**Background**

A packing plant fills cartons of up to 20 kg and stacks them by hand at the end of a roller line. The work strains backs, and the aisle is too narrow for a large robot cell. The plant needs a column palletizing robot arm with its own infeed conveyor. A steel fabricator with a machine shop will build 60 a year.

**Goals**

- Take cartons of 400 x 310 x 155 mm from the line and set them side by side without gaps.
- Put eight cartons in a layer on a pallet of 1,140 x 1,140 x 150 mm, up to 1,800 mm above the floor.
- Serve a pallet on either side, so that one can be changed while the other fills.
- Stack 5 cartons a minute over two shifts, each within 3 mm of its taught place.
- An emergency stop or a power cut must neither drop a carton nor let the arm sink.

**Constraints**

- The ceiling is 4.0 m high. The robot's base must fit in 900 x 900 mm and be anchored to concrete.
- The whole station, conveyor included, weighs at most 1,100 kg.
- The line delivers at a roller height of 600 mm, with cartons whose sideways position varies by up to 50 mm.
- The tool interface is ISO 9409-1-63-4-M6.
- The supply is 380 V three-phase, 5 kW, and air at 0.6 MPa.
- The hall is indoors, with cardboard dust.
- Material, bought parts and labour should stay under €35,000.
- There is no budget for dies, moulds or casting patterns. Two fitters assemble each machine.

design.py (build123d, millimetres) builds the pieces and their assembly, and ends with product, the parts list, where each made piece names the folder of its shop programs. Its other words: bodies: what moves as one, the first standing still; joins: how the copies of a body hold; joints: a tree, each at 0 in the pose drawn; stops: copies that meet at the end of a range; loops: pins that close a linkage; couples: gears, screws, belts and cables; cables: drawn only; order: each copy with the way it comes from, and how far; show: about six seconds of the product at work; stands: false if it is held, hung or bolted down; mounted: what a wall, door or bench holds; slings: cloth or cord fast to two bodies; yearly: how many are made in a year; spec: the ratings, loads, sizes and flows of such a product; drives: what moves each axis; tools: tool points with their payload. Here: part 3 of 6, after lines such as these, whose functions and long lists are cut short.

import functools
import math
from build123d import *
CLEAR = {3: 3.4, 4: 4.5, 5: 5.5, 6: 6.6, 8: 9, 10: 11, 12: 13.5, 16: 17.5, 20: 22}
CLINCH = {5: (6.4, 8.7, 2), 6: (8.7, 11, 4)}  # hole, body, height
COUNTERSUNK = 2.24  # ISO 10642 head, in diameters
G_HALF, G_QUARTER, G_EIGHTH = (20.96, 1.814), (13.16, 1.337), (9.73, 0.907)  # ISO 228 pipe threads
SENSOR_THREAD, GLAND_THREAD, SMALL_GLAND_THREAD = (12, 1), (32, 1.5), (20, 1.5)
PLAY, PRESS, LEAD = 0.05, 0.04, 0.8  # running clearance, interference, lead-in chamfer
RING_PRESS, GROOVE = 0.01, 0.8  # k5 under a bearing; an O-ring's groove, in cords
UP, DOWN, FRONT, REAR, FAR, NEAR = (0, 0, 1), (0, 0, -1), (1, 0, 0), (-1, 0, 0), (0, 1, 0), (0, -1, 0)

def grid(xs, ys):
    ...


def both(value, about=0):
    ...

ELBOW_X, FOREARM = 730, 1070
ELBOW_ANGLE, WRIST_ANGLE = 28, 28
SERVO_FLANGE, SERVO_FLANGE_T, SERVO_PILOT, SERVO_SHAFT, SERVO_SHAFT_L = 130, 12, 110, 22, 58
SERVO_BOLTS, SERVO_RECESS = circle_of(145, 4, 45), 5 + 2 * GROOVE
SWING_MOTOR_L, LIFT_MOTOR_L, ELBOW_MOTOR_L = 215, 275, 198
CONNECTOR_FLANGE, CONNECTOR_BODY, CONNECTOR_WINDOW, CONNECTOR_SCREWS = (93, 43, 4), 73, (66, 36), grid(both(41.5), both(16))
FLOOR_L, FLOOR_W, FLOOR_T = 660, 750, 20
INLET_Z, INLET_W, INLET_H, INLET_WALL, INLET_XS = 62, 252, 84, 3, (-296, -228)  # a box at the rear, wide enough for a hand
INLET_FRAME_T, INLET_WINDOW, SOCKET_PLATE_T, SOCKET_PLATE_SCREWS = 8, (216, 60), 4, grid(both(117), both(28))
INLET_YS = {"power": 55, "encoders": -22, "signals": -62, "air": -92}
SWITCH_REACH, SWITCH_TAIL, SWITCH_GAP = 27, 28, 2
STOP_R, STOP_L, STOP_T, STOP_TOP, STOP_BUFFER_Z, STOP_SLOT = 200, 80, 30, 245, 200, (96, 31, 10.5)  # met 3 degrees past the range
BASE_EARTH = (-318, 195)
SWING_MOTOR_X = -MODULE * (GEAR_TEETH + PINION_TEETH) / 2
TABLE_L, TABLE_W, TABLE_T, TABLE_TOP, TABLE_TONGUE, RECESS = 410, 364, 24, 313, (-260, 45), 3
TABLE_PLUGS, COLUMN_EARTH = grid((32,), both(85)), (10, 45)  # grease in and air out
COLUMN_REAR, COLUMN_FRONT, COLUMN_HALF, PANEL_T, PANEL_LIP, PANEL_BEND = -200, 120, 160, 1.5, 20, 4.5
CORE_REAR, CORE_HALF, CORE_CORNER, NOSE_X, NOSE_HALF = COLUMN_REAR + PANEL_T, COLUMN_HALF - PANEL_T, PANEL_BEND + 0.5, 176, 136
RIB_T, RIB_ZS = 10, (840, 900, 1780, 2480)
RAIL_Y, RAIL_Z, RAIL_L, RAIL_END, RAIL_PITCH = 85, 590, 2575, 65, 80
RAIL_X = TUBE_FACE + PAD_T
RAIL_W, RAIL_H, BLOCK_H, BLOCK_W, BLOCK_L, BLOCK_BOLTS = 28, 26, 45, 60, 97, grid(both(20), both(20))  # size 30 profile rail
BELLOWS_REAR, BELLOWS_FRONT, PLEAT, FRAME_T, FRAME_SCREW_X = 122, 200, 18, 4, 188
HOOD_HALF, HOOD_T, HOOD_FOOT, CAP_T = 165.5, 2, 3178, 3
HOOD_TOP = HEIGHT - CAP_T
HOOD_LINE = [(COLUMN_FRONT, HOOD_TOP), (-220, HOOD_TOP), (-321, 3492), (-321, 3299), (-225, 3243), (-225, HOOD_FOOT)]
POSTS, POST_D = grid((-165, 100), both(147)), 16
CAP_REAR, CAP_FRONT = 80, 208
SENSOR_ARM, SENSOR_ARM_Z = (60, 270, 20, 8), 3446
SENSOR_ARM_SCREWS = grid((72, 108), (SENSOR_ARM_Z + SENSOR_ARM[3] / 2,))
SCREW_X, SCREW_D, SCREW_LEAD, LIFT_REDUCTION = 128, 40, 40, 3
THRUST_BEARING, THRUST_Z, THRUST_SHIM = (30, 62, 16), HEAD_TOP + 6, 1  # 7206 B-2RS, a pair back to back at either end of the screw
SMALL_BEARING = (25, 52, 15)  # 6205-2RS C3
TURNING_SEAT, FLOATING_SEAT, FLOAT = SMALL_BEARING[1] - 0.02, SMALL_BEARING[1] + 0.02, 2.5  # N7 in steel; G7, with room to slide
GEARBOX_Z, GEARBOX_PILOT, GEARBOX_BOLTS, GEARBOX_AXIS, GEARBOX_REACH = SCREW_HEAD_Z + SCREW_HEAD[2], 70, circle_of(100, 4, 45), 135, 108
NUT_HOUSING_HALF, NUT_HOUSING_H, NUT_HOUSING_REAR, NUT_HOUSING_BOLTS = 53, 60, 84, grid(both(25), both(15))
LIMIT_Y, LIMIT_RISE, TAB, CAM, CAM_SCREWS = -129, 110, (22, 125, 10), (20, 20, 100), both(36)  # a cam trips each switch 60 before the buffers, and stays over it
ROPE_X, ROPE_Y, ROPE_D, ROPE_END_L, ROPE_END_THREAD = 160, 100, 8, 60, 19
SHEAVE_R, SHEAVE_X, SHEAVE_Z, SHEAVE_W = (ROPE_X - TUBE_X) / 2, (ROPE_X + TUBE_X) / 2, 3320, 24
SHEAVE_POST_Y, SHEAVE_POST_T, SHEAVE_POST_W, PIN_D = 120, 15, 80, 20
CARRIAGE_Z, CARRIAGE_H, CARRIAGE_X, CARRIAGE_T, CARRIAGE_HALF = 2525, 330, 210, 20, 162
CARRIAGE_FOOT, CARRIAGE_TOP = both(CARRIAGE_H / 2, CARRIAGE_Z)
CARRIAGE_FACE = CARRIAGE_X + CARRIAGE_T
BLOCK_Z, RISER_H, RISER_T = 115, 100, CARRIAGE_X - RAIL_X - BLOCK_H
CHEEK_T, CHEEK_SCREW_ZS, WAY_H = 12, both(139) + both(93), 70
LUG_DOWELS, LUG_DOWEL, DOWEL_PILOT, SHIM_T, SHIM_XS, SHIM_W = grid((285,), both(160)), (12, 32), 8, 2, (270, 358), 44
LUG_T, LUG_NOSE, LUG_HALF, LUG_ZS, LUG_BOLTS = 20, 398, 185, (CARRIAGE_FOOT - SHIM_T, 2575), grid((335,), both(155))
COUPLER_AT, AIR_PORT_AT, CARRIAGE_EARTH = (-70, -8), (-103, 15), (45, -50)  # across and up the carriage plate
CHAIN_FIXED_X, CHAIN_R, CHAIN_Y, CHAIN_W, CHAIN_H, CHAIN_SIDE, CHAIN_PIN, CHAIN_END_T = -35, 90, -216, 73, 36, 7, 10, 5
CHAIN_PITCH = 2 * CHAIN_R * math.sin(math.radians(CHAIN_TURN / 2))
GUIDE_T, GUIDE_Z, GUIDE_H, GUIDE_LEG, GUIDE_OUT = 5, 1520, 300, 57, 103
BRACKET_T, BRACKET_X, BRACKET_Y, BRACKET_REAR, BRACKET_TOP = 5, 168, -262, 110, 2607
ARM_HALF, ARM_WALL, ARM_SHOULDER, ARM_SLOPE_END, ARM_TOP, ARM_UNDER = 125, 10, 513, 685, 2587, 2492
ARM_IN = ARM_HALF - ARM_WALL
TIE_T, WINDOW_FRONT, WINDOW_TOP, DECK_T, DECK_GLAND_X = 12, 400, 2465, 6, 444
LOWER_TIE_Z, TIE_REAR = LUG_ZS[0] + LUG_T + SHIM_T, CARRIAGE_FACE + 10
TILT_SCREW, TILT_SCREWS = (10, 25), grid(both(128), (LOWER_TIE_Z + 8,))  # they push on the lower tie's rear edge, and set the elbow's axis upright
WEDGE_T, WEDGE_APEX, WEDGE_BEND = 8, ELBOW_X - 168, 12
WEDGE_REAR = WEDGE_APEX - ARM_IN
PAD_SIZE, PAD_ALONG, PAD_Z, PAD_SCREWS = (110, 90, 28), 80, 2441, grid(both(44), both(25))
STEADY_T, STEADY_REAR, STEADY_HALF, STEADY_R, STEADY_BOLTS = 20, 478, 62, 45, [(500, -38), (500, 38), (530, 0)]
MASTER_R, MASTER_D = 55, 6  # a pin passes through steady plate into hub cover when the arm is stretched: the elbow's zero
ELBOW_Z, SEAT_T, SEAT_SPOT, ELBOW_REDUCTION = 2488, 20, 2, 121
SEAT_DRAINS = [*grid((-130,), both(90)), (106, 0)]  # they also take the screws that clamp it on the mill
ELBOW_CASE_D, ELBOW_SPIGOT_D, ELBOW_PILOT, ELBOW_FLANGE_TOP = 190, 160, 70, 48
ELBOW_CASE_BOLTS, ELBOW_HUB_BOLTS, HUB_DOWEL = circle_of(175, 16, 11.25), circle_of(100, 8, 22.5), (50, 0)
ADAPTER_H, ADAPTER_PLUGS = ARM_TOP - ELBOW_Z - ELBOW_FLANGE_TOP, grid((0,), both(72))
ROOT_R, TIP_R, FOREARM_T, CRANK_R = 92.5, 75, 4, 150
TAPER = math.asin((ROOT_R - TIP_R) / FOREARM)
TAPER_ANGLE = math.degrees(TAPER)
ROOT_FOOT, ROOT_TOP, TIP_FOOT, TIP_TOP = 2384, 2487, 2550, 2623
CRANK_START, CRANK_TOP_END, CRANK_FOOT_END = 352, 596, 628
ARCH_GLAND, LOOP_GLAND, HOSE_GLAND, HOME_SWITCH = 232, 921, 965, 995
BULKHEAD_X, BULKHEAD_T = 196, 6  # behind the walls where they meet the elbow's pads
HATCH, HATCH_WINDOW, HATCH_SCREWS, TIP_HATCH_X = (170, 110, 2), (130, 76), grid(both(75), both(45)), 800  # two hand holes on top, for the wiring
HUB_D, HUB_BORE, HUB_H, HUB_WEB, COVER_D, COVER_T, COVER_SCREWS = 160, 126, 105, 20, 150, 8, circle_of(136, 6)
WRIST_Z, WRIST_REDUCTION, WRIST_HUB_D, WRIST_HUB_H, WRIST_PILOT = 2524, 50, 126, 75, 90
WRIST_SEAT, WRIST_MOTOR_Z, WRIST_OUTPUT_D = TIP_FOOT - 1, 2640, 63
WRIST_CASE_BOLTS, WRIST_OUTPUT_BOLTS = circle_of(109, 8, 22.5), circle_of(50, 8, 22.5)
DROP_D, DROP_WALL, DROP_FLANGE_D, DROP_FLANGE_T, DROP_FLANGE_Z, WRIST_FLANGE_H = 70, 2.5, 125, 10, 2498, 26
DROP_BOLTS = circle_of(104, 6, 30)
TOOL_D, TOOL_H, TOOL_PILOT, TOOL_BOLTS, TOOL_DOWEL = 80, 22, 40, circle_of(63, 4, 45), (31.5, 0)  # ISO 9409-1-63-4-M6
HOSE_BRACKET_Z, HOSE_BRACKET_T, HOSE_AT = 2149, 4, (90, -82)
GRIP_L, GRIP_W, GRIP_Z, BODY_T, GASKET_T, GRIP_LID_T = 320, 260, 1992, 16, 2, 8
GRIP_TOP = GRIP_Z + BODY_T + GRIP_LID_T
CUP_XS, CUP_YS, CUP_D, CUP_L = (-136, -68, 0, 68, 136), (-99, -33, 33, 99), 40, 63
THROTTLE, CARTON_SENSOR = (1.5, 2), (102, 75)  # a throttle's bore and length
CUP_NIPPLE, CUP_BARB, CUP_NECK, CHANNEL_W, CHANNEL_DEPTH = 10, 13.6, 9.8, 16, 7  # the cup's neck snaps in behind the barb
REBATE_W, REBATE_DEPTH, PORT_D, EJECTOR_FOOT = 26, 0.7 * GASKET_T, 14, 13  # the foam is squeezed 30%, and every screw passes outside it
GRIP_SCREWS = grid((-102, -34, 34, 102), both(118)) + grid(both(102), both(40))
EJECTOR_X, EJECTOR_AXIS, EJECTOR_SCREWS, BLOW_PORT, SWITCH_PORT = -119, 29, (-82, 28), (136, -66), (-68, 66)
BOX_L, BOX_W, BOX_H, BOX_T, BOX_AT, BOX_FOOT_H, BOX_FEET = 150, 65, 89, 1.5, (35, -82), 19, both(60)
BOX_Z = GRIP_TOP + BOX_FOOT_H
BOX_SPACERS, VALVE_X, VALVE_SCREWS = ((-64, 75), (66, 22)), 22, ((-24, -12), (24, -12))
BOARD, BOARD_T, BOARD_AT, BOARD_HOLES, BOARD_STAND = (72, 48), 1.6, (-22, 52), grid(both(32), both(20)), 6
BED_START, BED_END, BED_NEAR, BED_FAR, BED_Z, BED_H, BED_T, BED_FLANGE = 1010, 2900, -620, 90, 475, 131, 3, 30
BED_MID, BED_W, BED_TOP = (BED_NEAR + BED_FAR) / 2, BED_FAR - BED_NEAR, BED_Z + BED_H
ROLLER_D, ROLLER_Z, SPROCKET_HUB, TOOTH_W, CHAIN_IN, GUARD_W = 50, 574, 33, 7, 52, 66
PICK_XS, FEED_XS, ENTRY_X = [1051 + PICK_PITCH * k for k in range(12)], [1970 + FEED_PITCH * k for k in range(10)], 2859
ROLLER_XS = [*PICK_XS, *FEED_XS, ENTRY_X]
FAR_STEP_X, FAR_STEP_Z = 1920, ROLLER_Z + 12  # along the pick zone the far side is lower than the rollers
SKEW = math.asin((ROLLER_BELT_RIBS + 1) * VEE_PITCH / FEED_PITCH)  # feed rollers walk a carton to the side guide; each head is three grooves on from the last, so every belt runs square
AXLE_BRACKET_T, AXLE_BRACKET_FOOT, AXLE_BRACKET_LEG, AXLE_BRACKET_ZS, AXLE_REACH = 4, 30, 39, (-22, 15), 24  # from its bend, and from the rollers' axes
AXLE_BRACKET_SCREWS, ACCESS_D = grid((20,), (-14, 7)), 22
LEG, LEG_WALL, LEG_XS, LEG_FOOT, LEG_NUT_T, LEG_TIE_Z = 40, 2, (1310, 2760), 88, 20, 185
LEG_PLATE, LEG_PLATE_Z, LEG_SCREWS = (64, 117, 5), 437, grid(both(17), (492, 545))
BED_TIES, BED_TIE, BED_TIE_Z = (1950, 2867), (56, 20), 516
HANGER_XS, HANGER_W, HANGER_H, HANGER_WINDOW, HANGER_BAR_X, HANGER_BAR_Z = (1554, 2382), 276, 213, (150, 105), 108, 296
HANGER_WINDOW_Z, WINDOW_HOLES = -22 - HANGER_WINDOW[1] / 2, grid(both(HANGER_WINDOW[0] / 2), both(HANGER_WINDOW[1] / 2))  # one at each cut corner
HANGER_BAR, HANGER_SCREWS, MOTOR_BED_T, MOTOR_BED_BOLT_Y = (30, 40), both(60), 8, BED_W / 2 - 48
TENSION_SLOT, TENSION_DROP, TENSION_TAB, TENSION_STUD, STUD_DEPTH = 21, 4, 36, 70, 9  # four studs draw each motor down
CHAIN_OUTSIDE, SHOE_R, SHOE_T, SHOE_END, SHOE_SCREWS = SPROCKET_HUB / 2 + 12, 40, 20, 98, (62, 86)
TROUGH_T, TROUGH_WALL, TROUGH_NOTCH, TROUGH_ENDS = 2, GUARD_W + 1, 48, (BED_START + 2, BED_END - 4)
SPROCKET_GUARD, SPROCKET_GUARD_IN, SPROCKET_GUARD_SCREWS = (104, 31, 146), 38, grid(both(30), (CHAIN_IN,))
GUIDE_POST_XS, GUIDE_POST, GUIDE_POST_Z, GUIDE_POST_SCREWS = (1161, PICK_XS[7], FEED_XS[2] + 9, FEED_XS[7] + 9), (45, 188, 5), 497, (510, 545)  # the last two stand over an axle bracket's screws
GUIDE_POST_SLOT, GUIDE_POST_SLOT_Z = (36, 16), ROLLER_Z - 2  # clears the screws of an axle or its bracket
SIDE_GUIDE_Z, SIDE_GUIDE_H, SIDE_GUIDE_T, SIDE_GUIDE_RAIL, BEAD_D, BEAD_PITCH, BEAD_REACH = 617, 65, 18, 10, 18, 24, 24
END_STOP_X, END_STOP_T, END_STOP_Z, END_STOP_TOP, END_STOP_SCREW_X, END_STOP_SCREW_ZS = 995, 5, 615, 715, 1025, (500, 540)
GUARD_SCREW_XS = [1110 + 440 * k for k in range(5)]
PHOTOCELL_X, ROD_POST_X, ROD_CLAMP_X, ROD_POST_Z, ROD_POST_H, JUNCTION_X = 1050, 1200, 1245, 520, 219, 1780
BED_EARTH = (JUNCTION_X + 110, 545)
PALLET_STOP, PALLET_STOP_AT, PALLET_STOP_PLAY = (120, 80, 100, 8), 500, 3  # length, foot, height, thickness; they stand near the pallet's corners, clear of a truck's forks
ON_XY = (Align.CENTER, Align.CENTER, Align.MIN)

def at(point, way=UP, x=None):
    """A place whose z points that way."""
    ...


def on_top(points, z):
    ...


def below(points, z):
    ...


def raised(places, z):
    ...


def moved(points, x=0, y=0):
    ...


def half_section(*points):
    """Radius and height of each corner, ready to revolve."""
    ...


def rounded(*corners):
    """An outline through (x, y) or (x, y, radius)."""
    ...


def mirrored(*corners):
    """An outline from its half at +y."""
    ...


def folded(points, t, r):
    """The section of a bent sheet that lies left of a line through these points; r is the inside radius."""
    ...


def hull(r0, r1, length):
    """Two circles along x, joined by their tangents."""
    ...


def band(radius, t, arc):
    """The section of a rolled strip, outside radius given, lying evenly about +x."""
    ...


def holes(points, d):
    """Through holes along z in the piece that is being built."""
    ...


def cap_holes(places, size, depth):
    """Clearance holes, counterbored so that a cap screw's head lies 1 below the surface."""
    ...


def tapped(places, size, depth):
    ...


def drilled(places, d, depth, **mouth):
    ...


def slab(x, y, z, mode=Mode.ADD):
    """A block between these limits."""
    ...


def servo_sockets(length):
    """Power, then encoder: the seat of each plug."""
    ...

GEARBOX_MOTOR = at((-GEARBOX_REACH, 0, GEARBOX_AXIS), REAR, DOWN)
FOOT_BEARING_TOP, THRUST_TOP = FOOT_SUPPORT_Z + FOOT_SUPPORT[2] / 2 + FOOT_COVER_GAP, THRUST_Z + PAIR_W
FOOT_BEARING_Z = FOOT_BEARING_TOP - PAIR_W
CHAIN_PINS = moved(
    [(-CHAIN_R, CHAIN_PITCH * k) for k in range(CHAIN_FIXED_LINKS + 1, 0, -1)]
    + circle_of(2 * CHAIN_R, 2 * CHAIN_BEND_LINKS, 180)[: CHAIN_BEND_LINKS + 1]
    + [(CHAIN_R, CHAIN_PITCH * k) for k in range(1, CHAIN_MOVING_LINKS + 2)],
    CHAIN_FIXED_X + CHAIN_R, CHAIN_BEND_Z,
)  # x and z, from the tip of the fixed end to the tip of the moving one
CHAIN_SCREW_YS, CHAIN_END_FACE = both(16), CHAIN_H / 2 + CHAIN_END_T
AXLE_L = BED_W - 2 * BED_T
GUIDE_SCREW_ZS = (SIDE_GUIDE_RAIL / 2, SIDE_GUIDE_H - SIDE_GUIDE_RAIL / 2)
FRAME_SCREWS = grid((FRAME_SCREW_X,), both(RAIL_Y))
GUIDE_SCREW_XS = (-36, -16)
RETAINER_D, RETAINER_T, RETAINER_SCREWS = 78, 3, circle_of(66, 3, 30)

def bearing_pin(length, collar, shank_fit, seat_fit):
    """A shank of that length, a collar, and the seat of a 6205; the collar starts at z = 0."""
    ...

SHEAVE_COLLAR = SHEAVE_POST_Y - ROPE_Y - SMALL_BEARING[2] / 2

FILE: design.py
def make_hood_roof():
    with BuildPart() as roof:
        extrude(Plane.XZ * folded(HOOD_LINE, HOOD_T, 2), HOOD_HALF - HOOD_T, both=True)
        drilled(on_top(POSTS, HOOD_TOP), CLEAR[6], HOOD_T)
        with BuildSketch(Plane.YZ.offset(HOOD_LINE[2][0])):
            with Locations((0, (HOOD_LINE[2][1] + HOOD_LINE[3][1]) / 2)), GridLocations(120, 20, 2, 7):
                SlotOverall(100, 6)  # vents for the motor
        extrude(amount=HOOD_T, mode=Mode.SUBTRACT)
    return roof.part


def make_head_cap():
    with BuildPart() as cap:
        extrude(mirrored((CAP_REAR, HOOD_HALF, 3), (CAP_FRONT, HOOD_HALF, 3)), CAP_T)
        holes(POSTS[2:], CLEAR[6])
    return cap.part


def make_sensor_arm():
    x0, x1, width, t = SENSOR_ARM
    with BuildPart() as arm:
        extrude(mirrored((x0, width / 2, 2), (x1, width / 2, 2)), t)
        holes([(x1 - 12, 0)], CLEAR[6])
        tapped([at((x, -width / 2, t / 2), NEAR) for x, _ in SENSOR_ARM_SCREWS], 4, 8)
    return arm.part


def make_bellows_frame():
    inner_x, inner_y = NOSE_X + 2, NOSE_HALF + 2
    with BuildPart() as frame:
        extrude(mirrored((BELLOWS_FRONT, COLUMN_HALF), (BELLOWS_REAR, COLUMN_HALF), (BELLOWS_REAR, inner_y), (inner_x, inner_y, 2)), FRAME_T)
        drilled(on_top(FRAME_SCREWS, FRAME_T), CLEAR[4], FRAME_T, countersink=4 * COUNTERSUNK)
    return frame.part


GUIDE_BACK = CHAIN_FIXED_X - CHAIN_END_FACE - GUIDE_T
FIXED_END_SCREWS, MOVING_END_SCREWS = (moved(grid(CHAIN_SCREW_YS, (0,)), CHAIN_Y, z - CHAIN_PITCH / 2) for _, z in (CHAIN_PINS[0], CHAIN_PINS[-1]))


def make_chain_guide():
    y0, y1 = -COLUMN_HALF, -COLUMN_HALF - GUIDE_OUT
    with BuildPart() as guide:
        extrude(folded([(GUIDE_BACK + GUIDE_LEG, y0), (GUIDE_BACK, y0), (GUIDE_BACK, y1), (GUIDE_BACK + GUIDE_LEG - 20, y1)], GUIDE_T, GUIDE_T), GUIDE_H)
        drilled([at((x, y0, RIB_ZS[2] - GUIDE_Z), FAR) for x in GUIDE_SCREW_XS], CLEAR[5], GUIDE_T)
        drilled([at((x, y1, RIB_ZS[2] - GUIDE_Z), NEAR) for x in GUIDE_SCREW_XS[:1]], 7, GUIDE_T)  # for the key
        drilled([at((GUIDE_BACK, y, z - GUIDE_Z), REAR) for y, z in FIXED_END_SCREWS], CLEAR[5], GUIDE_T)
    return guide.part


# ================= Carriage
BLOCKS = grid(both(RAIL_Y), both(BLOCK_Z))
CARRIAGE_BOLTS = [(y + a, z + b) for y, z in BLOCKS for a, b in BLOCK_BOLTS]
COUPLER_SCREWS = moved([p[::-1] for p in CONNECTOR_SCREWS], *COUPLER_AT)


def make_carriage_plate():
    with BuildPart() as plate:
        with BuildSketch():
            Rectangle(2 * CARRIAGE_HALF, CARRIAGE_H)
            with Locations(COUPLER_AT):
                RectangleRounded(*CONNECTOR_WINDOW[::-1], 4, mode=Mode.SUBTRACT)
            with Locations(*grid((0,), both(BLOCK_Z - 5))):
                RectangleRounded(80, 50, 12, mode=Mode.SUBTRACT)
        extrude(amount=CARRIAGE_T)
        cap_holes(on_top(CARRIAGE_BOLTS, CARRIAGE_T), 8, CARRIAGE_T)
        holes(NUT_HOUSING_BOLTS, CLEAR[10])
        holes(moved(TILT_SCREWS, 0, -CARRIAGE_Z), TILT_SCREW[0])
        holes([AIR_PORT_AT], G_QUARTER[0])
        tapped(on_top(COUPLER_SCREWS, CARRIAGE_T), 4, 11)
        tapped(on_top([CARRIAGE_EARTH], CARRIAGE_T), 6, 11)
        tapped([at((side * CARRIAGE_HALF, z, CARRIAGE_T / 2), (side, 0, 0)) for side in (-1, 1) for z in CHEEK_SCREW_ZS], 8, 16)
    return plate.part

def make_riser():
    """Either end takes a bellows frame and a rope, and the outer side a cam"""
    x = RAIL_X + BLOCK_H
    with BuildPart() as riser:
        slab((0, RISER_T), both(BLOCK_W / 2), both(RISER_H / 2))
        drilled([at((RISER_T, y, z), FRONT) for y, z in BLOCK_BOLTS], CLEAR[8], RISER_T)
        for end in (on_top, below):
            z = RISER_H / 2 * (1 if end is on_top else -1)
            tapped(end([(FRAME_SCREW_X - x, 0)], z), 4, 14)
            tapped(end([(ROPE_X - x, ROPE_Y - RAIL_Y)], z), 10, 18)
        tapped([at((CAM[0] / 2, BLOCK_W / 2, z), FAR) for z in CAM_SCREWS], 5, 12)
    return riser.part


def make_switch_cam():
    with BuildPart() as cam:
        Box(*CAM)
        drilled([at((0, -CAM[1] / 2, z), NEAR) for z in CAM_SCREWS], CLEAR[5], CAM[1], countersink=5 * COUNTERSUNK)
    return cam.part


def make_cheek():
    half, way = CARRIAGE_H / 2, WAY_H / 2
    with BuildPart() as cheek:
        extrude(mirrored((CARRIAGE_FACE, half), (BELLOWS_REAR, half, 4), (BELLOWS_REAR, way + 10), (BRACKET_X - 2, way + 10, 8)), CHEEK_T)
        drilled(on_top(grid((CARRIAGE_X + CARRIAGE_T / 2,), CHEEK_SCREW_ZS), CHEEK_T), CLEAR[8], CHEEK_T, countersink=8 * COUNTERSUNK)
    return cheek.part


def make_lug(wing):
    """The upper one has a wing that reaches out to the chain bracket."""
    cheek = -CARRIAGE_HALF - CHEEK_T - 1
    near = [(LUG_NOSE, -LUG_HALF - 5, 70), (BRACKET_X + BRACKET_T + 1, BRACKET_Y), (BRACKET_X + BRACKET_T + 1, cheek), (CARRIAGE_FACE + 1, cheek), (CARRIAGE_FACE + 1, 1 - CARRIAGE_HALF), (CARRIAGE_FACE, 2 - CARRIAGE_HALF)]
    plain = [(LUG_NOSE, -LUG_HALF, 50), (CARRIAGE_FACE + 20, -LUG_HALF), (CARRIAGE_FACE, 2 - CARRIAGE_HALF)]
    with BuildPart() as lug:
        extrude(rounded(*[(c[0], -c[1], *c[2:]) for c in plain[::-1]], *(near if wing else plain)), LUG_T)
        extrude(mirrored((265, 85, 15), (365, 85, 15)), LUG_T, mode=Mode.SUBTRACT)
        holes(LUG_BOLTS, 20 if wing else 16)  # the key of the lower bolts passes through the upper threads
        holes(LUG_DOWELS, LUG_DOWEL[0])  # pilot holes until they are reamed together with the ties
    return lug.part


def make_arm_shim():
    """Its thickness is picked: on the lower lug to level the arm sideways, on the upper lug to fill the gap"""
    with BuildPart() as shim:
        extrude(mirrored(*[(x, SHIM_W / 2, 4) for x in SHIM_XS]), SHIM_T)
        holes([(LUG_BOLTS[0][0], 0)], CLEAR[20])
        with BuildSketch():
            with Locations((LUG_DOWELS[0][0], 0)):
                SlotOverall(2 * LUG_DOWEL[0] + 2, LUG_DOWEL[0] + 4, rotation=90)
        extrude(amount=SHIM_T, mode=Mode.SUBTRACT)
    return shim.part


def make_chain_bracket():
    front = BRACKET_X + BRACKET_T
    with BuildPart() as bracket:
        extrude(folded([(BRACKET_REAR, BRACKET_Y), (front, BRACKET_Y), (front, -CARRIAGE_HALF - CHEEK_T)], BRACKET_T, BRACKET_T), BRACKET_TOP - CARRIAGE_FOOT)
        drilled([at((front, y, z - CARRIAGE_FOOT), FRONT) for y, z in MOVING_END_SCREWS], CLEAR[5], BRACKET_T)
    return bracket.part


# ================= Fixed arm; its plates are drawn where they stand in x
UPPER_TIE_Z, SEAT_Z = LUG_ZS[1] + LUG_T + SHIM_T, ARM_UNDER + SEAT_SPOT


def make_arm_side():
    rear, tie_top, slot = CARRIAGE_FACE, UPPER_TIE_Z + TIE_T, LUG_ZS[1] - 3
    with BuildPart() as side:
        extrude(rounded((rear, CARRIAGE_TOP), (ARM_SHOULDER, CARRIAGE_TOP, 20), (ARM_SLOPE_END, ARM_TOP, 20), (ELBOW_X, ARM_TOP), (ELBOW_X, ARM_UNDER), (WEDGE_REAR, ARM_UNDER),
                        (WEDGE_REAR, LOWER_TIE_Z + 4), (WINDOW_FRONT, LOWER_TIE_Z - 10), (WINDOW_FRONT, WINDOW_TOP, 6), (rear + 10, WINDOW_TOP), (rear, WINDOW_TOP + 10),
                        (rear, slot - 10), (rear + 10, slot), (WINDOW_FRONT, slot), (WINDOW_FRONT, tie_top + 28, 6), (WINDOW_FRONT - 38, tie_top + 28, 6),
                        (WINDOW_FRONT - 38, tie_top), (rear, tie_top)), ARM_WALL)
    return side.part


def tie_ears():
    return [(TIE_REAR, CARRIAGE_HALF), (CARRIAGE_FACE + 30, LUG_HALF), (WINDOW_FRONT, LUG_HALF, 50)]


def make_upper_tie():
    with BuildPart() as tie:
        extrude(mirrored(*tie_ears()), TIE_T)
        extrude(mirrored((275, 80, 15), (365, 80, 15)), TIE_T, mode=Mode.SUBTRACT)
        holes(LUG_BOLTS, CLEAR[20])
        holes(LUG_DOWELS, LUG_DOWEL[0])
    return tie.part


def make_lower_tie():
    with BuildPart() as tie:
        extrude(mirrored(*tie_ears(), (WINDOW_FRONT, ARM_IN), (WEDGE_REAR, ARM_IN), (WEDGE_APEX, 0, WEDGE_BEND + WEDGE_T)), TIE_T)
        extrude(mirrored((275, 80, 15), (440, 80, 15)), TIE_T, mode=Mode.SUBTRACT)
        holes(LUG_BOLTS, CLEAR[16])
        holes(LUG_DOWELS, LUG_DOWEL[0])
        holes(STEADY_BOLTS, 10)
    return tie.part


WEDGE_Z = LOWER_TIE_Z + TIE_T
PADS = [at((WEDGE_APEX - PAD_ALONG * 0.5**0.5, side * PAD_ALONG * 0.5**0.5, PAD_Z), (0.5**0.5, side * 0.5**0.5, 0), (1, -side, 0)) for side in (-1, 1)]


def make_wedge():
    with BuildPart() as wedge:
        extrude(folded([(WEDGE_REAR, -ARM_IN), (WEDGE_APEX, 0), (WEDGE_REAR, ARM_IN)], WEDGE_T, WEDGE_BEND), SEAT_Z - WEDGE_Z)
        drilled([Pos(0, 0, -WEDGE_Z) * pad * Pos(*p) for pad in PADS for p in PAD_SCREWS], 6, WEDGE_T)
    return wedge.part


def make_elbow_seat():
    with BuildPart() as seat:
        with BuildSketch():
            Circle(ARM_IN)
            Rectangle(ELBOW_X - WEDGE_REAR + 8, 2 * ARM_IN, align=(Align.MAX, Align.CENTER))
            Circle(ELBOW_SPIGOT_D / 2, mode=Mode.SUBTRACT)
        extrude(amount=SEAT_T)
        drilled([at((0, 0, SEAT_T))], ELBOW_CASE_D + 1, SEAT_SPOT)
        holes(ELBOW_CASE_BOLTS, 8)
        holes(SEAT_DRAINS, CLEAR[6])
    return seat.part


def make_elbow_band():
    with BuildPart() as nose:
        extrude(band(ARM_HALF, ARM_WALL, 180), ARM_TOP - ARM_UNDER, dir=UP)
    return nose.part


def make_arm_deck():
    with BuildPart() as deck:
        slab((CARRIAGE_FACE + 2, ARM_SHOULDER - 6), both(ARM_IN), (0, DECK_T))
        holes([(DECK_GLAND_X, 0)], GLAND_THREAD[0])
    return deck.part


def make_elbow_deck():
    with BuildPart() as deck:
        with BuildSketch():
            Circle(ARM_IN)
            Rectangle(ELBOW_X - ARM_SLOPE_END, 2 * ARM_IN, align=(Align.MAX, Align.CENTER))
            Circle(ELBOW_CASE_D / 2 + 1, mode=Mode.SUBTRACT)
            with Locations((ARM_SLOPE_END - ELBOW_X, 0)):
                Rectangle(200, 300, align=(Align.MAX, Align.CENTER), mode=Mode.SUBTRACT)
        extrude(amount=DECK_T)
    return deck.part


def make_motor_adapter():
    rim, seat, pilot, h = ELBOW_CASE_D / 2, ELBOW_SPIGOT_D / 2, SERVO_PILOT / 2, ADAPTER_H
    with BuildPart() as adapter:
        revolve(half_section((seat + 1, 0), (rim - 0.5, 0), (rim, 0.5), (rim, h - 0.5), (rim - 0.5, h), (pilot + LEAD, h), (pilot, h - LEAD), (pilot, h - SERVO_RECESS), (30, h - SERVO_RECESS),
                             (30, 26), (seat, 26), (seat, 1)), Axis.Z)
        drilled(on_top(ADAPTER_PLUGS, h), G_EIGHTH[0], h - 26)
        holes(ELBOW_CASE_BOLTS, CLEAR[8])
        tapped(on_top(SERVO_BOLTS, h), 8, 16)
    return adapter.part


def make_steady_plate():
    with BuildPart() as plate:
        extrude(mirrored((STEADY_REAR, STEADY_HALF, 6), (ELBOW_X + STEADY_R, STEADY_R - 3, STEADY_R - 6)), STEADY_T)
        holes(STEADY_BOLTS, CLEAR[10])
        holes([(ELBOW_X, 0)], PIN_D)
        holes([(ELBOW_X - MASTER_R, 0)], MASTER_D)
    return plate.part


HUB_Z = ELBOW_Z - HUB_H


def make_steady_pin():
    with BuildPart() as pin:
        revolve(bearing_pin(STEADY_T, HUB_Z - LOWER_TIE_Z, PRESS, RING_PRESS), Axis.Z)
    return pin.part


# ================= Forearm; heights count from its underside at the elbow
TOP_LINE = [(CRANK_START, ROOT_TOP - ROOT_FOOT), (CRANK_TOP_END, TIP_TOP - ROOT_FOOT)]
FOOT_LINE = [(CRANK_START, 0), (CRANK_FOOT_END, TIP_FOOT - ROOT_FOOT)]
SIDE_START, SIDE_L = ROOT_R * math.sin(TAPER), FOREARM * math.cos(TAPER)
HOSE_Z = (TIP_FOOT + TIP_TOP) / 2
TOP_SLOPE = math.degrees(math.atan2(TIP_TOP - ROOT_TOP, CRANK_TOP_END - CRANK_START))
HATCHES = [Pos((CRANK_START + CRANK_TOP_END) / 2, 0, (ROOT_TOP + TIP_TOP) / 2 - ROOT_FOOT) * Rot(0, -TOP_SLOPE, 0), Pos(TIP_HATCH_X, 0, TIP_TOP - ROOT_FOOT)]


def make_forearm_side(gland):
    (a, b), (c, d) = FOOT_LINE, TOP_LINE
    with BuildPart() as side:
        extrude(rounded((0, a[1]), (a[0] - SIDE_START, a[1], CRANK_R + FOREARM_T), (b[0] - SIDE_START, b[1], CRANK_R), (SIDE_L, b[1]),
                        (SIDE_L, d[1]), (d[0] - SIDE_START, d[1], CRANK_R + FOREARM_T), (c[0] - SIDE_START, c[1], CRANK_R), (0, c[1])), FOREARM_T)
        if gland:
            holes([(HOSE_GLAND, HOSE_Z - ROOT_FOOT)], GLAND_THREAD[0])
    return side.part


def make_forearm_strip(top):
    a, b = TOP_LINE if top else FOOT_LINE
    line = [(-ROOT_R, a[1]), a, b, (FOREARM + TIP_R, b[1])]
    with BuildPart() as strip:
        extrude(Plane.XZ * folded(line[::-1] if top else line, FOREARM_T, CRANK_R), ROOT_R, both=True)
        extrude(hull(ROOT_R - FOREARM_T - 0.1, TIP_R - FOREARM_T - 0.1, FOREARM), 300, both=True, mode=Mode.INTERSECT)
        holes([(0, 0)], HUB_D + 0.4)
        holes([(FOREARM, 0)], WRIST_HUB_D + 0.4)
        if top:
            holes(grid((ARCH_GLAND, LOOP_GLAND), (0,)), GLAND_THREAD[0])
            with BuildSketch(*HATCHES):
                RectangleRounded(*HATCH_WINDOW, 20)
            extrude(amount=-FOREARM_T, mode=Mode.SUBTRACT)
            drilled([hatch * Pos(*p) for hatch in HATCHES for p in HATCH_SCREWS], 4, FOREARM_T)
        else:
            holes([(HOME_SWITCH, 0)], SENSOR_THREAD[0])
    return strip.part


def make_forearm_cover():
    with BuildPart() as cover:
        with BuildSketch():
            RectangleRounded(*HATCH[:2], 10)
        extrude(amount=HATCH[2])
        holes(HATCH_SCREWS, CLEAR[4])
    return cover.part


def make_bulkhead():
    half = ROOT_R - FOREARM_T - (BULKHEAD_X + BULKHEAD_T) * math.tan(TAPER) - 0.1
    with BuildPart() as bulkhead:
        slab(both(half), (FOREARM_T, ROOT_TOP - ROOT_FOOT - FOREARM_T), (0, BULKHEAD_T))
    return bulkhead.part


ROOT_ARC, TIP_ARC = 180 + 2 * TAPER_ANGLE, 180 - 2 * TAPER_ANGLE


def make_root_band():
    with BuildPart() as end:
        extrude(band(ROOT_R, FOREARM_T, ROOT_ARC), ROOT_TOP - ROOT_FOOT, dir=UP)
    return end.part


def make_tip_band():
    with BuildPart() as end:
        extrude(band(TIP_R, FOREARM_T, TIP_ARC), TIP_TOP - TIP_FOOT, dir=UP)
    return end.part


def make_elbow_hub():
    rim, bore, cover, pilot, web = HUB_D / 2, HUB_BORE / 2, COVER_D / 2, (ELBOW_PILOT - PLAY) / 2, HUB_H - HUB_WEB
    with BuildPart() as hub:
        revolve(half_section((cover + LEAD, 0), (rim, 0), (rim, HUB_H), (pilot, HUB_H), (pilot, HUB_H + 4 - LEAD), (pilot - LEAD, HUB_H + 4), (22, HUB_H + 4), (22, web),
                             (bore, web), (bore, COVER_T), (cover, COVER_T), (cover, LEAD)), Axis.Z)
        drilled(on_top(ELBOW_HUB_BOLTS, HUB_H), CLEAR[10], HUB_WEB)
        drilled(on_top([HUB_DOWEL], HUB_H), 8, HUB_WEB)
        tapped(below(COVER_SCREWS, COVER_T), 5, 11)
    return hub.part


def make_hub_cover():
    rim, seat, depth = (COVER_D - PLAY) / 2, FLOATING_SEAT / 2, SMALL_BEARING[2] + FLOAT
    with BuildPart() as cover:
        revolve(half_section((seat + LEAD, 0), (rim, 0), (rim, COVER_T - LEAD), (rim - LEAD, COVER_T), (35, COVER_T), (35, 19), (34, 20), (23, 20), (23, depth), (seat, depth), (seat, LEAD)), Axis.Z)
        drilled(below(COVER_SCREWS, 0), CLEAR[5], COVER_T, countersink=5 * COUNTERSUNK)
        holes([(-MASTER_R, 0)], MASTER_D)
    return cover.part


def make_wrist_hub():
    rim, seat = WRIST_HUB_D / 2, WRIST_PILOT / 2
    with BuildPart() as hub:
        revolve(half_section((seat + LEAD, 0), (rim, 0), (rim, WRIST_HUB_H), (seat, WRIST_HUB_H), (seat, LEAD)), Axis.Z)
        tapped(below(WRIST_CASE_BOLTS, 0), 5, 12)
    return hub.part


# ================= Drop tube
WRIST_FLANGE_Z = DROP_FLANGE_Z + DROP_FLANGE_T
HOME_PIN_D, HOME_PIN_DEPTH = 8, 10
HOME_PIN = at((DROP_FLANGE_D / 2, 0, TIP_FOOT - SWITCH_REACH - SWITCH_GAP - HOME_PIN_D / 2 - WRIST_FLANGE_Z), FRONT)  # under the switch at mid-range


def make_wrist_flange():
    rim, seat, floor, h, pilot = DROP_FLANGE_D / 2, WRIST_OUTPUT_D / 2, WRIST_Z - WRIST_FLANGE_Z, WRIST_FLANGE_H, DROP_D / 2
    with BuildPart() as flange:
        revolve(half_section((pilot + LEAD, 0), (rim - 0.5, 0), (rim, 0.5), (rim, h - 2), (rim - 2, h), (47, h), (47, floor + RECESS), (seat + LEAD, floor + RECESS), (seat, floor + RECESS - LEAD), (seat, floor),
                             (16, floor), (16, RECESS + 5), (pilot, RECESS + 5), (pilot, LEAD)), Axis.Z)
        holes(WRIST_OUTPUT_BOLTS, CLEAR[6])
        tapped(below(DROP_BOLTS, 0), 6, 13)
        drilled([HOME_PIN], HOME_PIN_D, HOME_PIN_DEPTH, point=True)
    return flange.part


def make_tube_flange():
    rim, t, pilot, bore = DROP_FLANGE_D / 2, DROP_FLANGE_T, (DROP_D - PLAY) / 2, DROP_D / 2 - DROP_WALL
    with BuildPart() as flange:
        revolve(half_section((bore, 0), (rim - 1, 0), (rim, 1), (rim, t - 0.5), (rim - 0.5, t), (pilot, t), (pilot, t + 1.5), (pilot - 0.5, t + 2), (bore, t + 2)), Axis.Z)
        holes(DROP_BOLTS, CLEAR[6])
    return flange.part


DROP_L = DROP_FLANGE_Z - GRIP_TOP - TOOL_H


def make_drop_tube():
    with BuildPart() as tube:
        Cylinder(DROP_D / 2, DROP_L, align=ON_XY)
        Hole(DROP_D / 2 - DROP_WALL)
    return tube.part


def make_tool_flange():
    rim, pilot = TOOL_D / 2, TOOL_PILOT / 2
    with BuildPart() as flange:
        revolve(half_section((pilot + LEAD, 0), (rim - 0.5, 0), (rim, 0.5), (rim, TOOL_H - 1), (rim - 1, TOOL_H), (15, TOOL_H), (15, 6), (pilot, 6), (pilot, LEAD)), Axis.Z)
        tapped(below(TOOL_BOLTS, 0), 6, 13)
        drilled(below([TOOL_DOWEL], 0), 6, 9, point=True)
    return flange.part


def make_centring_ring():
    r = (TOOL_PILOT - PLAY) / 2
    with BuildPart() as ring:
        revolve(half_section((15, 0), (r - 0.5, 0), (r, 0.5), (r, 9), (r - 0.5, 9.5), (15, 9.5)), Axis.Z)
    return ring.part


HOSE_R, HOSE_ANGLE = math.hypot(*HOSE_AT), math.degrees(math.atan2(HOSE_AT[1], HOSE_AT[0]))


def make_hose_bracket():
    with BuildPart() as bracket:
        extrude(hull(DROP_D / 2 + 6, 24, HOSE_R), HOSE_BRACKET_T, dir=UP)
        holes([(0, 0)], DROP_D + 0.3)
        holes([(HOSE_R, 0)], GLAND_THREAD[0])
    return bracket.part


# ================= Gripper
CUPS = grid(CUP_XS, CUP_YS)
BOX_BOLTS = moved(grid(BOX_FEET, (0,)), *BOX_AT)
EJECTOR_BOLTS = grid((EJECTOR_X,), EJECTOR_SCREWS)
CHANNELS = [((x, CUP_YS[0]), (x, CUP_YS[-1])) for x in CUP_XS] + [((CUP_XS[0], 0), (CUP_XS[-1], 0))]
PORTS = [(EJECTOR_X, 0), BLOW_PORT, SWITCH_PORT]


def gripper_outline():
    return mirrored((-GRIP_L / 2, GRIP_W / 2, 10), (GRIP_L / 2, GRIP_W / 2, 10))


def along_channels(width):
    with BuildSketch() as shape:
        for a, b in CHANNELS:
            SlotCenterPoint(((a[0] + b[0]) / 2, (a[1] + b[1]) / 2), b, width)
    return shape.sketch


def make_gripper_body():
    with BuildPart() as body:
        extrude(gripper_outline(), BODY_T)
        for width, depth in ((REBATE_W, REBATE_DEPTH), (CHANNEL_W, CHANNEL_DEPTH)):
            extrude(Pos(0, 0, BODY_T) * along_channels(width), depth, dir=DOWN, mode=Mode.SUBTRACT)
        holes(CUPS, G_QUARTER[0])
        holes([CARTON_SENSOR], SENSOR_THREAD[0])
        holes(GRIP_SCREWS, 5)
        holes(TOOL_BOLTS, CLEAR[6])
        holes(BOX_BOLTS, CLEAR[5])
    return body.part


def make_gasket():
    with BuildPart() as gasket:
        extrude(along_channels(REBATE_W - 0.6), GASKET_T, dir=UP)
        holes(PORTS, PORT_D + 2)
    return gasket.part


def make_gripper_lid():
    t = GRIP_LID_T
    with BuildPart() as lid:
        extrude(gripper_outline(), t)
        drilled([at((0, 0, t))], TOOL_PILOT, 4)
        drilled(on_top([TOOL_DOWEL], t), 6, 5, point=True)
        drilled(on_top(GRIP_SCREWS, t), CLEAR[5], t, countersink=5 * COUNTERSUNK)
        holes(TOOL_BOLTS, CLEAR[6])
        holes(BOX_BOLTS, CLEAR[5])
        holes([CARTON_SENSOR], CLEAR[SENSOR_THREAD[0]])
        holes(EJECTOR_BOLTS, 4)
        holes(PORTS[:1], PORT_D)
        holes(PORTS[1:], G_EIGHTH[0])
    return lid.part


def make_box_foot():
    with BuildPart() as foot:
        revolve(half_section((CLEAR[5] / 2, 0), (17, 0), (17, 8), (12, BOX_FOOT_H), (CLEAR[5] / 2, BOX_FOOT_H)), Axis.Z)
    return foot.part


BOX_INLET, BOX_HOLE = (HOSE_AT[0] - BOX_AT[0], 0), 26
BOX_OUTLETS = [at((side * BOX_L / 2, 0, z), (side, 0, 0)) for side, z in ((-1, 22), (1, 62))]
BOARD_SCREWS = moved(BOARD_HOLES, *BOARD_AT)


def make_valve_tray():
    """Floor, back wall and roof of the valve box."""
    front, back = -BOX_W / 2 + BOX_T + 2, BOX_W / 2
    with BuildPart() as tray:
        extrude(Plane.YZ * folded([(front, 0), (back, 0), (back, BOX_H), (front, BOX_H)], BOX_T, 2), BOX_L / 2 - BOX_T - 0.3, both=True)
        drilled(below(grid(BOX_FEET, (0,)), 0), CLINCH[5][0], BOX_T)
        drilled(below(moved(VALVE_SCREWS, VALVE_X), 0), CLEAR[4], BOX_T)
        drilled(on_top([BOX_INLET], BOX_H), BOX_HOLE, BOX_T)
        drilled([at((x, back, z), FAR) for x, z in BOX_SPACERS], CLEAR[4], BOX_T)
        drilled([at((x, back, z), FAR) for x, z in BOARD_SCREWS], CLEAR[3], BOX_T)
    return tray.part


def make_valve_cover():
    """Front and both ends."""
    x, y = BOX_L / 2, BOX_W / 2
    with BuildPart() as cover:
        extrude(folded([(-x, y), (-x, -y), (x, -y), (x, y)], BOX_T, 2), BOX_H)
        drilled([at((a, -y, z), NEAR) for a, z in BOX_SPACERS], CLEAR[4], BOX_T)
        drilled(BOX_OUTLETS, BOX_HOLE, BOX_T)
    return cover.part


def make_terminal_board():
    with BuildPart() as board:
        Box(*BOARD, BOARD_T, align=ON_XY)
        holes(BOARD_HOLES, 3.2)
    return board.part


# ================= Conveyor; heights count from the underside of its bed, and x is as it stands
BED_TIE_SCREWS = [(x + a, BED_TIE_Z) for x in BED_TIES for a in both(18)]
LEG_BOLTS = [(x + a, z) for x in LEG_XS for a, z in LEG_SCREWS]
HANGER_BOLT_XS = [x + a for x in HANGER_XS for a in HANGER_SCREWS]
POST_BOLTS = grid(GUIDE_POST_XS, GUIDE_POST_SCREWS)
END_STOP_BOLTS = grid((END_STOP_SCREW_X,), END_STOP_SCREW_ZS)
ROD_CLAMP_BOLTS = grid(both(12, ROD_CLAMP_X), (ROD_POST_Z + 15,))
JUNCTION_BOLTS = grid(both(70, JUNCTION_X), (BED_Z + 45,))
NEAR_NUTS, FAR_NUTS = LEG_BOLTS + END_STOP_BOLTS + ROD_CLAMP_BOLTS, LEG_BOLTS + END_STOP_BOLTS + POST_BOLTS + [BED_EARTH]
FLANGE_HOLE = BED_FLANGE - 11


def axle_x(x, y):
    """Where the axis of the roller whose head is at x crosses y."""
    return x + math.tan(SKEW) * (y - BED_NEAR - CHAIN_IN) * (x in FEED_XS)


NEAR_BENDS, FAR_BENDS = ([axle_x(x, y) + side * AXLE_REACH / math.cos(SKEW) for x in FEED_XS] for y, side in ((BED_NEAR + BED_T, 1), (BED_FAR - BED_T, -1)))
NEAR_BRACKET_BOLTS, FAR_BRACKET_BOLTS = ([(x + side * a, ROLLER_Z + z) for x in bends for a, z in AXLE_BRACKET_SCREWS] for bends, side in ((NEAR_BENDS, 1), (FAR_BENDS, -1)))


def make_axle_bracket():
    """Its foot lies on the conveyor's side, and its leg stands square to a skewed axle."""
    leg = Vector(-math.cos(SKEW), math.sin(SKEW))
    tip, (low, high) = leg * AXLE_BRACKET_LEG, AXLE_BRACKET_ZS
    with BuildPart() as bracket:
        extrude(Pos(0, 0, low) * folded([(tip.X, tip.Y), (0, 0), (AXLE_BRACKET_FOOT, 0)], AXLE_BRACKET_T, AXLE_BRACKET_T), high - low, dir=UP)
        drilled([at(leg * AXLE_REACH, (-leg.Y, leg.X, 0))], CLEAR[8], AXLE_BRACKET_T)
        drilled([at((x, 0, z), NEAR) for x, z in AXLE_BRACKET_SCREWS], 5, AXLE_BRACKET_T)
    return bracket.part


def make_conveyor_side(near):
    """A channel, or on the far side an angle, whose back is y = 0. All but the holes of axles, ties and brackets take clinch nuts."""
    inward, middle = (1, BED_NEAR + BED_T / 2) if near else (-1, BED_FAR - BED_T / 2)
    line = [(BED_FLANGE, BED_H)] * near + [(0, BED_H), (0, 0), (inward * BED_FLANGE, 0)]

    def on_back(points):
        return [at((x, 0, z - BED_Z), (0, -inward, 0)) for x, z in points]

    with BuildPart() as side:
        extrude(Plane.YZ.offset(BED_START) * folded(line[::inward], BED_T, BED_T), BED_END - BED_START, dir=FRONT)
        if not near:
            slab((BED_START, FAR_STEP_X), (-BED_T, 0), (FAR_STEP_Z - BED_Z, BED_H), Mode.SUBTRACT)
        drilled(on_back(grid((*PICK_XS, ENTRY_X), (ROLLER_Z,)) + BED_TIE_SCREWS), CLEAR[8], BED_T)
        drilled(on_back([(axle_x(x, middle), ROLLER_Z) for x in FEED_XS]), ACCESS_D, BED_T)
        drilled(on_back(NEAR_BRACKET_BOLTS if near else FAR_BRACKET_BOLTS), CLEAR[5], BED_T)
        drilled(on_back(NEAR_NUTS if near else FAR_NUTS), CLINCH[6][0], BED_T)
        drilled(below(grid(HANGER_BOLT_XS, (inward * FLANGE_HOLE,)), 0), CLINCH[6][0], BED_T)
        drilled(on_top(grid(GUARD_SCREW_XS, (FLANGE_HOLE,)), BED_H) if near else on_back(JUNCTION_BOLTS), CLINCH[5][0], BED_T)
    return side.part


SHOE_BOLTS = grid([x for a in SHOE_SCREWS for x in both(a, HANGER_XS[0])], (CHAIN_IN,))


def make_chain_trough():
    """Shuts chain and belts in from below and toward the rollers; a tongue closes the back of each sprocket guard."""
    t, wall = TROUGH_T, (TROUGH_WALL - TROUGH_T, TROUGH_WALL)
    with BuildPart() as trough:
        extrude(Plane.YZ.offset(BED_START) * folded([(BED_FLANGE, 0), (TROUGH_WALL, 0), (TROUGH_WALL, BED_H - 1)], t, t), BED_END - BED_START, dir=FRONT)
        for x in HANGER_XS:
            slab(both(TROUGH_NOTCH, x), (0, TROUGH_WALL), (0, 4 * t), Mode.SUBTRACT)
            slab(both(TROUGH_NOTCH - 3, x), wall, (-35, 4 * t))
        for x in BED_TIES:
            slab(both(BED_TIE[0] / 2 + 0.5, x), wall, both(BED_TIE[1] / 2 + 0.5, BED_TIE_Z - BED_Z), Mode.SUBTRACT)
        drilled([at((axle_x(x, BED_NEAR + TROUGH_WALL), TROUGH_WALL, ROLLER_Z - BED_Z), FAR) for x in ROLLER_XS], ROLLER_D + 3, t)
        drilled(below(SHOE_BOLTS, 0), CLEAR[5], t)
    return trough.part


def make_trough_end():
    wall, top = TROUGH_WALL - TROUGH_T, BED_H - BED_T
    with BuildPart() as end:
        extrude(rounded((BED_T, BED_T, BED_T + 1), (wall, BED_T, BED_T), (wall, top), (BED_T, top, BED_T + 1)), TROUGH_T)
    return end.part


def make_chain_shoe():
    """Turns the chain down to the motor, whose axis is x = 0"""
    front, top = CHAIN_OUTSIDE + 0.2, ROLLER_Z - CHAIN_OUTSIDE - 0.2 - BED_Z - TROUGH_T
    with BuildPart() as shoe:
        extrude(rounded((front, 0), (SHOE_END, 0), (SHOE_END, top, 8), (front, top, SHOE_R)), SHOE_T / 2, both=True)
        tapped([at((x, 0, 0), NEAR) for x in SHOE_SCREWS], 5, 16)
    return shoe.part


def make_sprocket_guard():
    """Its face is y = 0."""
    (width, depth, high), t = SPROCKET_GUARD, TROUGH_T
    with BuildPart() as guard:
        extrude(Pos(0, 0, 4 * t) * folded([(-width / 2, depth), (-width / 2, 0), (width / 2, 0), (width / 2, depth)], t, t), high - 4 * t)
        extrude(Plane.YZ * folded([(0, 5 * t), (0, 0), (depth - 6, 0)], t, t), width / 2 - 3 * t, both=True)
        drilled(below(moved(SPROCKET_GUARD_SCREWS, 0, -SPROCKET_GUARD_IN), 0), CLINCH[5][0], t)
    return guard.part


def make_chain_guard():
    with BuildPart() as guard:
        slab((BED_START, BED_END), (0, GUARD_W), (0, BED_T))
        holes(grid(GUARD_SCREW_XS, (FLANGE_HOLE,)), CLEAR[5])
        holes(grid(both(12, PHOTOCELL_X), (BED_FLANGE + 8,)), 3)
    return guard.part


def make_bed_tie():
    with BuildPart() as tie:
        Box(*BED_TIE, AXLE_L, align=ON_XY)
        tapped(below(grid(both(18), (0,)), 0) + on_top(grid(both(18), (0,)), AXLE_L), 8, 16)
    return tie.part


LEG_L, LEG_TIE_L = BED_Z - LEG_FOOT, BED_W - 2 * LEG


def make_square_tube(length):
    with BuildPart() as tube:
        with BuildSketch():
            RectangleRounded(LEG, LEG, 2 * LEG_WALL)
            offset(amount=-LEG_WALL, mode=Mode.SUBTRACT)
        extrude(amount=length)
    return tube.part


def make_leg_nut():
    with BuildPart() as nut:
        with BuildSketch():
            RectangleRounded(LEG, LEG, 2 * LEG_WALL)
        extrude(amount=LEG_NUT_T)
        Hole(8)
    return nut.part

def make_leg_plate():
    width, high, t = LEG_PLATE
    with BuildPart() as plate:
        extrude(rounded((-LEG / 2 + 4, 0), (LEG / 2 - 4, 0), (width / 2, 38), (width / 2, high, 5), (-width / 2, high, 5), (-width / 2, 38)), t)
        holes(moved(LEG_SCREWS, 0, -LEG_PLATE_Z), CLEAR[6])
    return plate.part


def make_hanger():
    """Its face is y = 0 and its top z = 0."""
    half, t = HANGER_W / 2, BED_T
    with BuildPart() as hanger:
        extrude(Pos(0, 0, -HANGER_H) * folded([(-half, BED_FLANGE), (-half, 0), (half, 0), (half, BED_FLANGE)], t, t), HANGER_H - 4 * t)
        extrude(Plane.YZ * folded([(BED_FLANGE, 0), (0, 0), (0, -5 * t)], t, t), half - 3 * t, both=True)
        for x in both(HANGER_BAR_X):
            slab(both(TENSION_TAB / 2 + t, x), (0, t), (-HANGER_H, 3 * t - HANGER_H), Mode.SUBTRACT)
            extrude(Plane.YZ.offset(x) * folded([(0, 5 * t - HANGER_H), (0, -HANGER_H), (BED_FLANGE, -HANGER_H)], t, t), TENSION_TAB / 2, both=True)
        with BuildSketch(Plane.XZ):
            with Locations((0, HANGER_WINDOW_Z)):
                Rectangle(*HANGER_WINDOW)
                chamfer(vertices(), 16)
            with Locations(*grid(both(HANGER_BAR_X), (HANGER_BAR_Z - TENSION_DROP - BED_Z,))):
                SlotOverall(TENSION_SLOT, CLEAR[8], rotation=90)
        extrude(amount=-t, mode=Mode.SUBTRACT)
        drilled(below(grid(both(HANGER_BAR_X), (FLANGE_HOLE,)), -HANGER_H), CLEAR[6], t)
        drilled(on_top(grid(HANGER_SCREWS, (FLANGE_HOLE,)), 0), CLEAR[6], t)
        drilled([at((x, 0, HANGER_WINDOW_Z + z), NEAR) for x, z in WINDOW_HOLES], CLEAR[5], t)
    return hanger.part


def make_hanger_bar():
    with BuildPart() as bar:
        Box(*HANGER_BAR, AXLE_L, align=ON_XY)
        tapped([at((0, 0, 0), DOWN), at((0, 0, AXLE_L))], 8, 16)
        drilled([at((0, HANGER_BAR[1] / 2, z), FAR) for z in both(MOTOR_BED_BOLT_Y, AXLE_L / 2)], 8, HANGER_BAR[1])
        tapped([at((0, -HANGER_BAR[1] / 2, z), NEAR) for z in both(BED_W / 2 - FLANGE_HOLE, AXLE_L / 2)], 6, STUD_DEPTH + 1.5)
    return bar.part


MOTOR_BED_BOLTS = grid(both(HANGER_BAR_X), both(MOTOR_BED_BOLT_Y))


def make_motor_bed(zone):
    """That of the pick zone (0), or of the feed zone (1), whose motor stands parallel to the skewed rollers."""
    with BuildPart() as bed:
        with BuildSketch():
            RectangleRounded(2 * HANGER_BAR_X + HANGER_BAR[0], 2 * MOTOR_BED_BOLT_Y + 24, 5)
        extrude(amount=MOTOR_BED_T)
        holes(MOTOR_BED_BOLTS, CLEAR[8])
        holes(moved(GEARMOTOR_BOLTS[zone], -HANGER_XS[zone], -BED_MID), 8)
        holes(moved(SPROCKET_GUARD_SCREWS, 0, -BED_W / 2), CLEAR[5])
    return bed.part


def make_guide_post():
    with BuildPart() as post:
        with BuildSketch():
            RectangleRounded(*GUIDE_POST[:2], 3, align=(Align.CENTER, Align.MIN))
            with Locations((0, GUIDE_POST_SLOT_Z - GUIDE_POST_Z)):
                SlotOverall(*GUIDE_POST_SLOT, rotation=90, mode=Mode.SUBTRACT)
        extrude(amount=GUIDE_POST[2])
        holes(moved(grid((0,), GUIDE_POST_SCREWS), 0, -GUIDE_POST_Z), CLEAR[6])
        holes(moved(grid((0,), GUIDE_SCREW_ZS), 0, SIDE_GUIDE_Z - GUIDE_POST_Z), CLEAR[5])
    return post.part


def make_end_stop():
    half, t, leg = BED_W / 2 + END_STOP_T, END_STOP_T, END_STOP_SCREW_X + 14 - END_STOP_X
    with BuildPart() as stop:
        extrude(folded([(leg, half), (0, half), (0, -half), (leg, -half)], t, t), END_STOP_TOP - BED_Z)
        slab((0, 3 * t), both(half), (0, END_STOP_Z - BED_Z), Mode.SUBTRACT)
        drilled([at((x - END_STOP_X, side * half, z - BED_Z), (0, side, 0)) for x, z in END_STOP_BOLTS for side in (-1, 1)], CLEAR[6], t)
    return stop.part


ROD_POST_D, ROD_POST_BEND, ROD_POST_L = 10, 15, ROD_CLAMP_X + 25 - ROD_POST_X


def make_sensor_rod():
    with BuildPart() as rod:
        with BuildLine(Plane.XZ):
            FilletPolyline((0, ROD_POST_H), (0, 0), (ROD_POST_L, 0), radius=ROD_POST_BEND)
        with BuildSketch(Plane.XY.offset(ROD_POST_H)):
            Circle(ROD_POST_D / 2)
        sweep()
    return rod.part


def make_pallet_stop():
    """Its face is y = 0, and two M12 anchors hold its foot."""
    length, foot, high, t = PALLET_STOP
    with BuildPart() as stop:
        extrude(Plane.YZ * folded([(0, high), (0, 0), (foot, 0)], t, t), length / 2, both=True)
        holes(grid(both(40), (50,)), CLEAR[12])
    return stop.part


# ================= Where things stand
ELBOW = Pos(ELBOW_X, 0, 0)
FORE = ELBOW * Rot(0, 0, ELBOW_ANGLE)
WRIST = FORE * Pos(FOREARM, 0, 0)
GRIP = WRIST * Rot(0, 0, WRIST_ANGLE)
VALVE_BOX = GRIP * Pos(*BOX_AT, BOX_Z)
EJECTOR = GRIP * Pos(EJECTOR_X, 0, GRIP_TOP)
BOARD_PLACE = VALVE_BOX * at((BOARD_AT[0], BOX_W / 2 - BOX_T - BOARD_STAND, BOARD_AT[1]), NEAR)
SWING_MOTOR = Pos(SWING_MOTOR_X, 0, TABLE_TOP) * Rot(0, 0, 90)
SWING_ROTOR = Pos(SWING_MOTOR_X, 0, TABLE_TOP)
GEARBOX = Pos(SCREW_X, 0, GEARBOX_Z)
LIFT_MOTOR = GEARBOX * GEARBOX_MOTOR
ELBOW_MOTOR = ELBOW * Pos(0, 0, ARM_TOP)
WRIST_MOTOR = WRIST * Pos(0, 0, WRIST_MOTOR_Z)
POWER_PLUGS, ENCODER_PLUGS = zip(*[[motor * seat * Rot(0, 0, turn) for seat in servo_sockets(length)] for motor, length, turn in (
    (SWING_MOTOR, SWING_MOTOR_L, 90), (LIFT_MOTOR, LIFT_MOTOR_L, -90), (ELBOW_MOTOR, ELBOW_MOTOR_L, 0))])
POWER_PLUG, ENCODER_PLUG = (23, 45), (17, 30)  # thread, reach
NUT = Pos(SCREW_X, 0, CARRIAGE_Z - NUT_HOUSING_H / 2)
FOOT_BEARINGS, THRUST_BEARINGS = ([Pos(SCREW_X, 0, z + k * THRUST_BEARING[2]) for k in (0, 1)] for z in (FOOT_BEARING_Z, THRUST_Z))
FOOT_COVER_PLACE = Pos(SCREW_X, 0, FOOT_BEARING_TOP)
SHEAVE_PINS = [at((SHEAVE_X, side * SHEAVE_POST_Y, SHEAVE_Z), (0, -side, 0)) for side in (-1, 1)]
SHEAVE_BEARINGS = raised(SHEAVE_PINS, SHEAVE_COLLAR)
PIN_ENDS = raised(SHEAVE_BEARINGS, SMALL_BEARING[2]) + [pin * at((0, 0, -SHEAVE_POST_T), DOWN) for pin in SHEAVE_PINS]
RETAINERS = raised(SHEAVE_BEARINGS, -RETAINER_T)
SWING_BUFFERS = [at((STOP_R, way[1] * STOP_T / 2, STOP_BUFFER_Z), way) for way in (NEAR, FAR)]
SOCKET_PLATE = at((INLET_XS[0] - INLET_FRAME_T, 0, INLET_Z), REAR)
INLETS = {inlet: SOCKET_PLATE * Pos(y, 0, SOCKET_PLATE_T) for inlet, y in INLET_YS.items()}
INLET_NUTS = {inlet: place * at((0, 0, -SOCKET_PLATE_T), DOWN) for inlet, place in INLETS.items()}
COUPLER = at((CARRIAGE_FACE, COUPLER_AT[0], CARRIAGE_Z + COUPLER_AT[1]), FRONT, UP)
AIR_PORTS = [at((x, AIR_PORT_AT[0], CARRIAGE_Z + AIR_PORT_AT[1]), way) for x, way in ((CARRIAGE_X, REAR), (CARRIAGE_FACE, FRONT))]
EARTHS = [at((*BASE_EARTH, FLOOR_T), UP, NEAR), at((*COLUMN_EARTH, TABLE_TOP), UP, FAR), at((BED_EARTH[0], BED_FAR, BED_EARTH[1]), FAR, REAR),
          at((CARRIAGE_FACE, CARRIAGE_EARTH[0], CARRIAGE_Z + CARRIAGE_EARTH[1]), FRONT, NEAR)]
EARTH_BODIES = ["frame", "column", "frame", "carriage"]
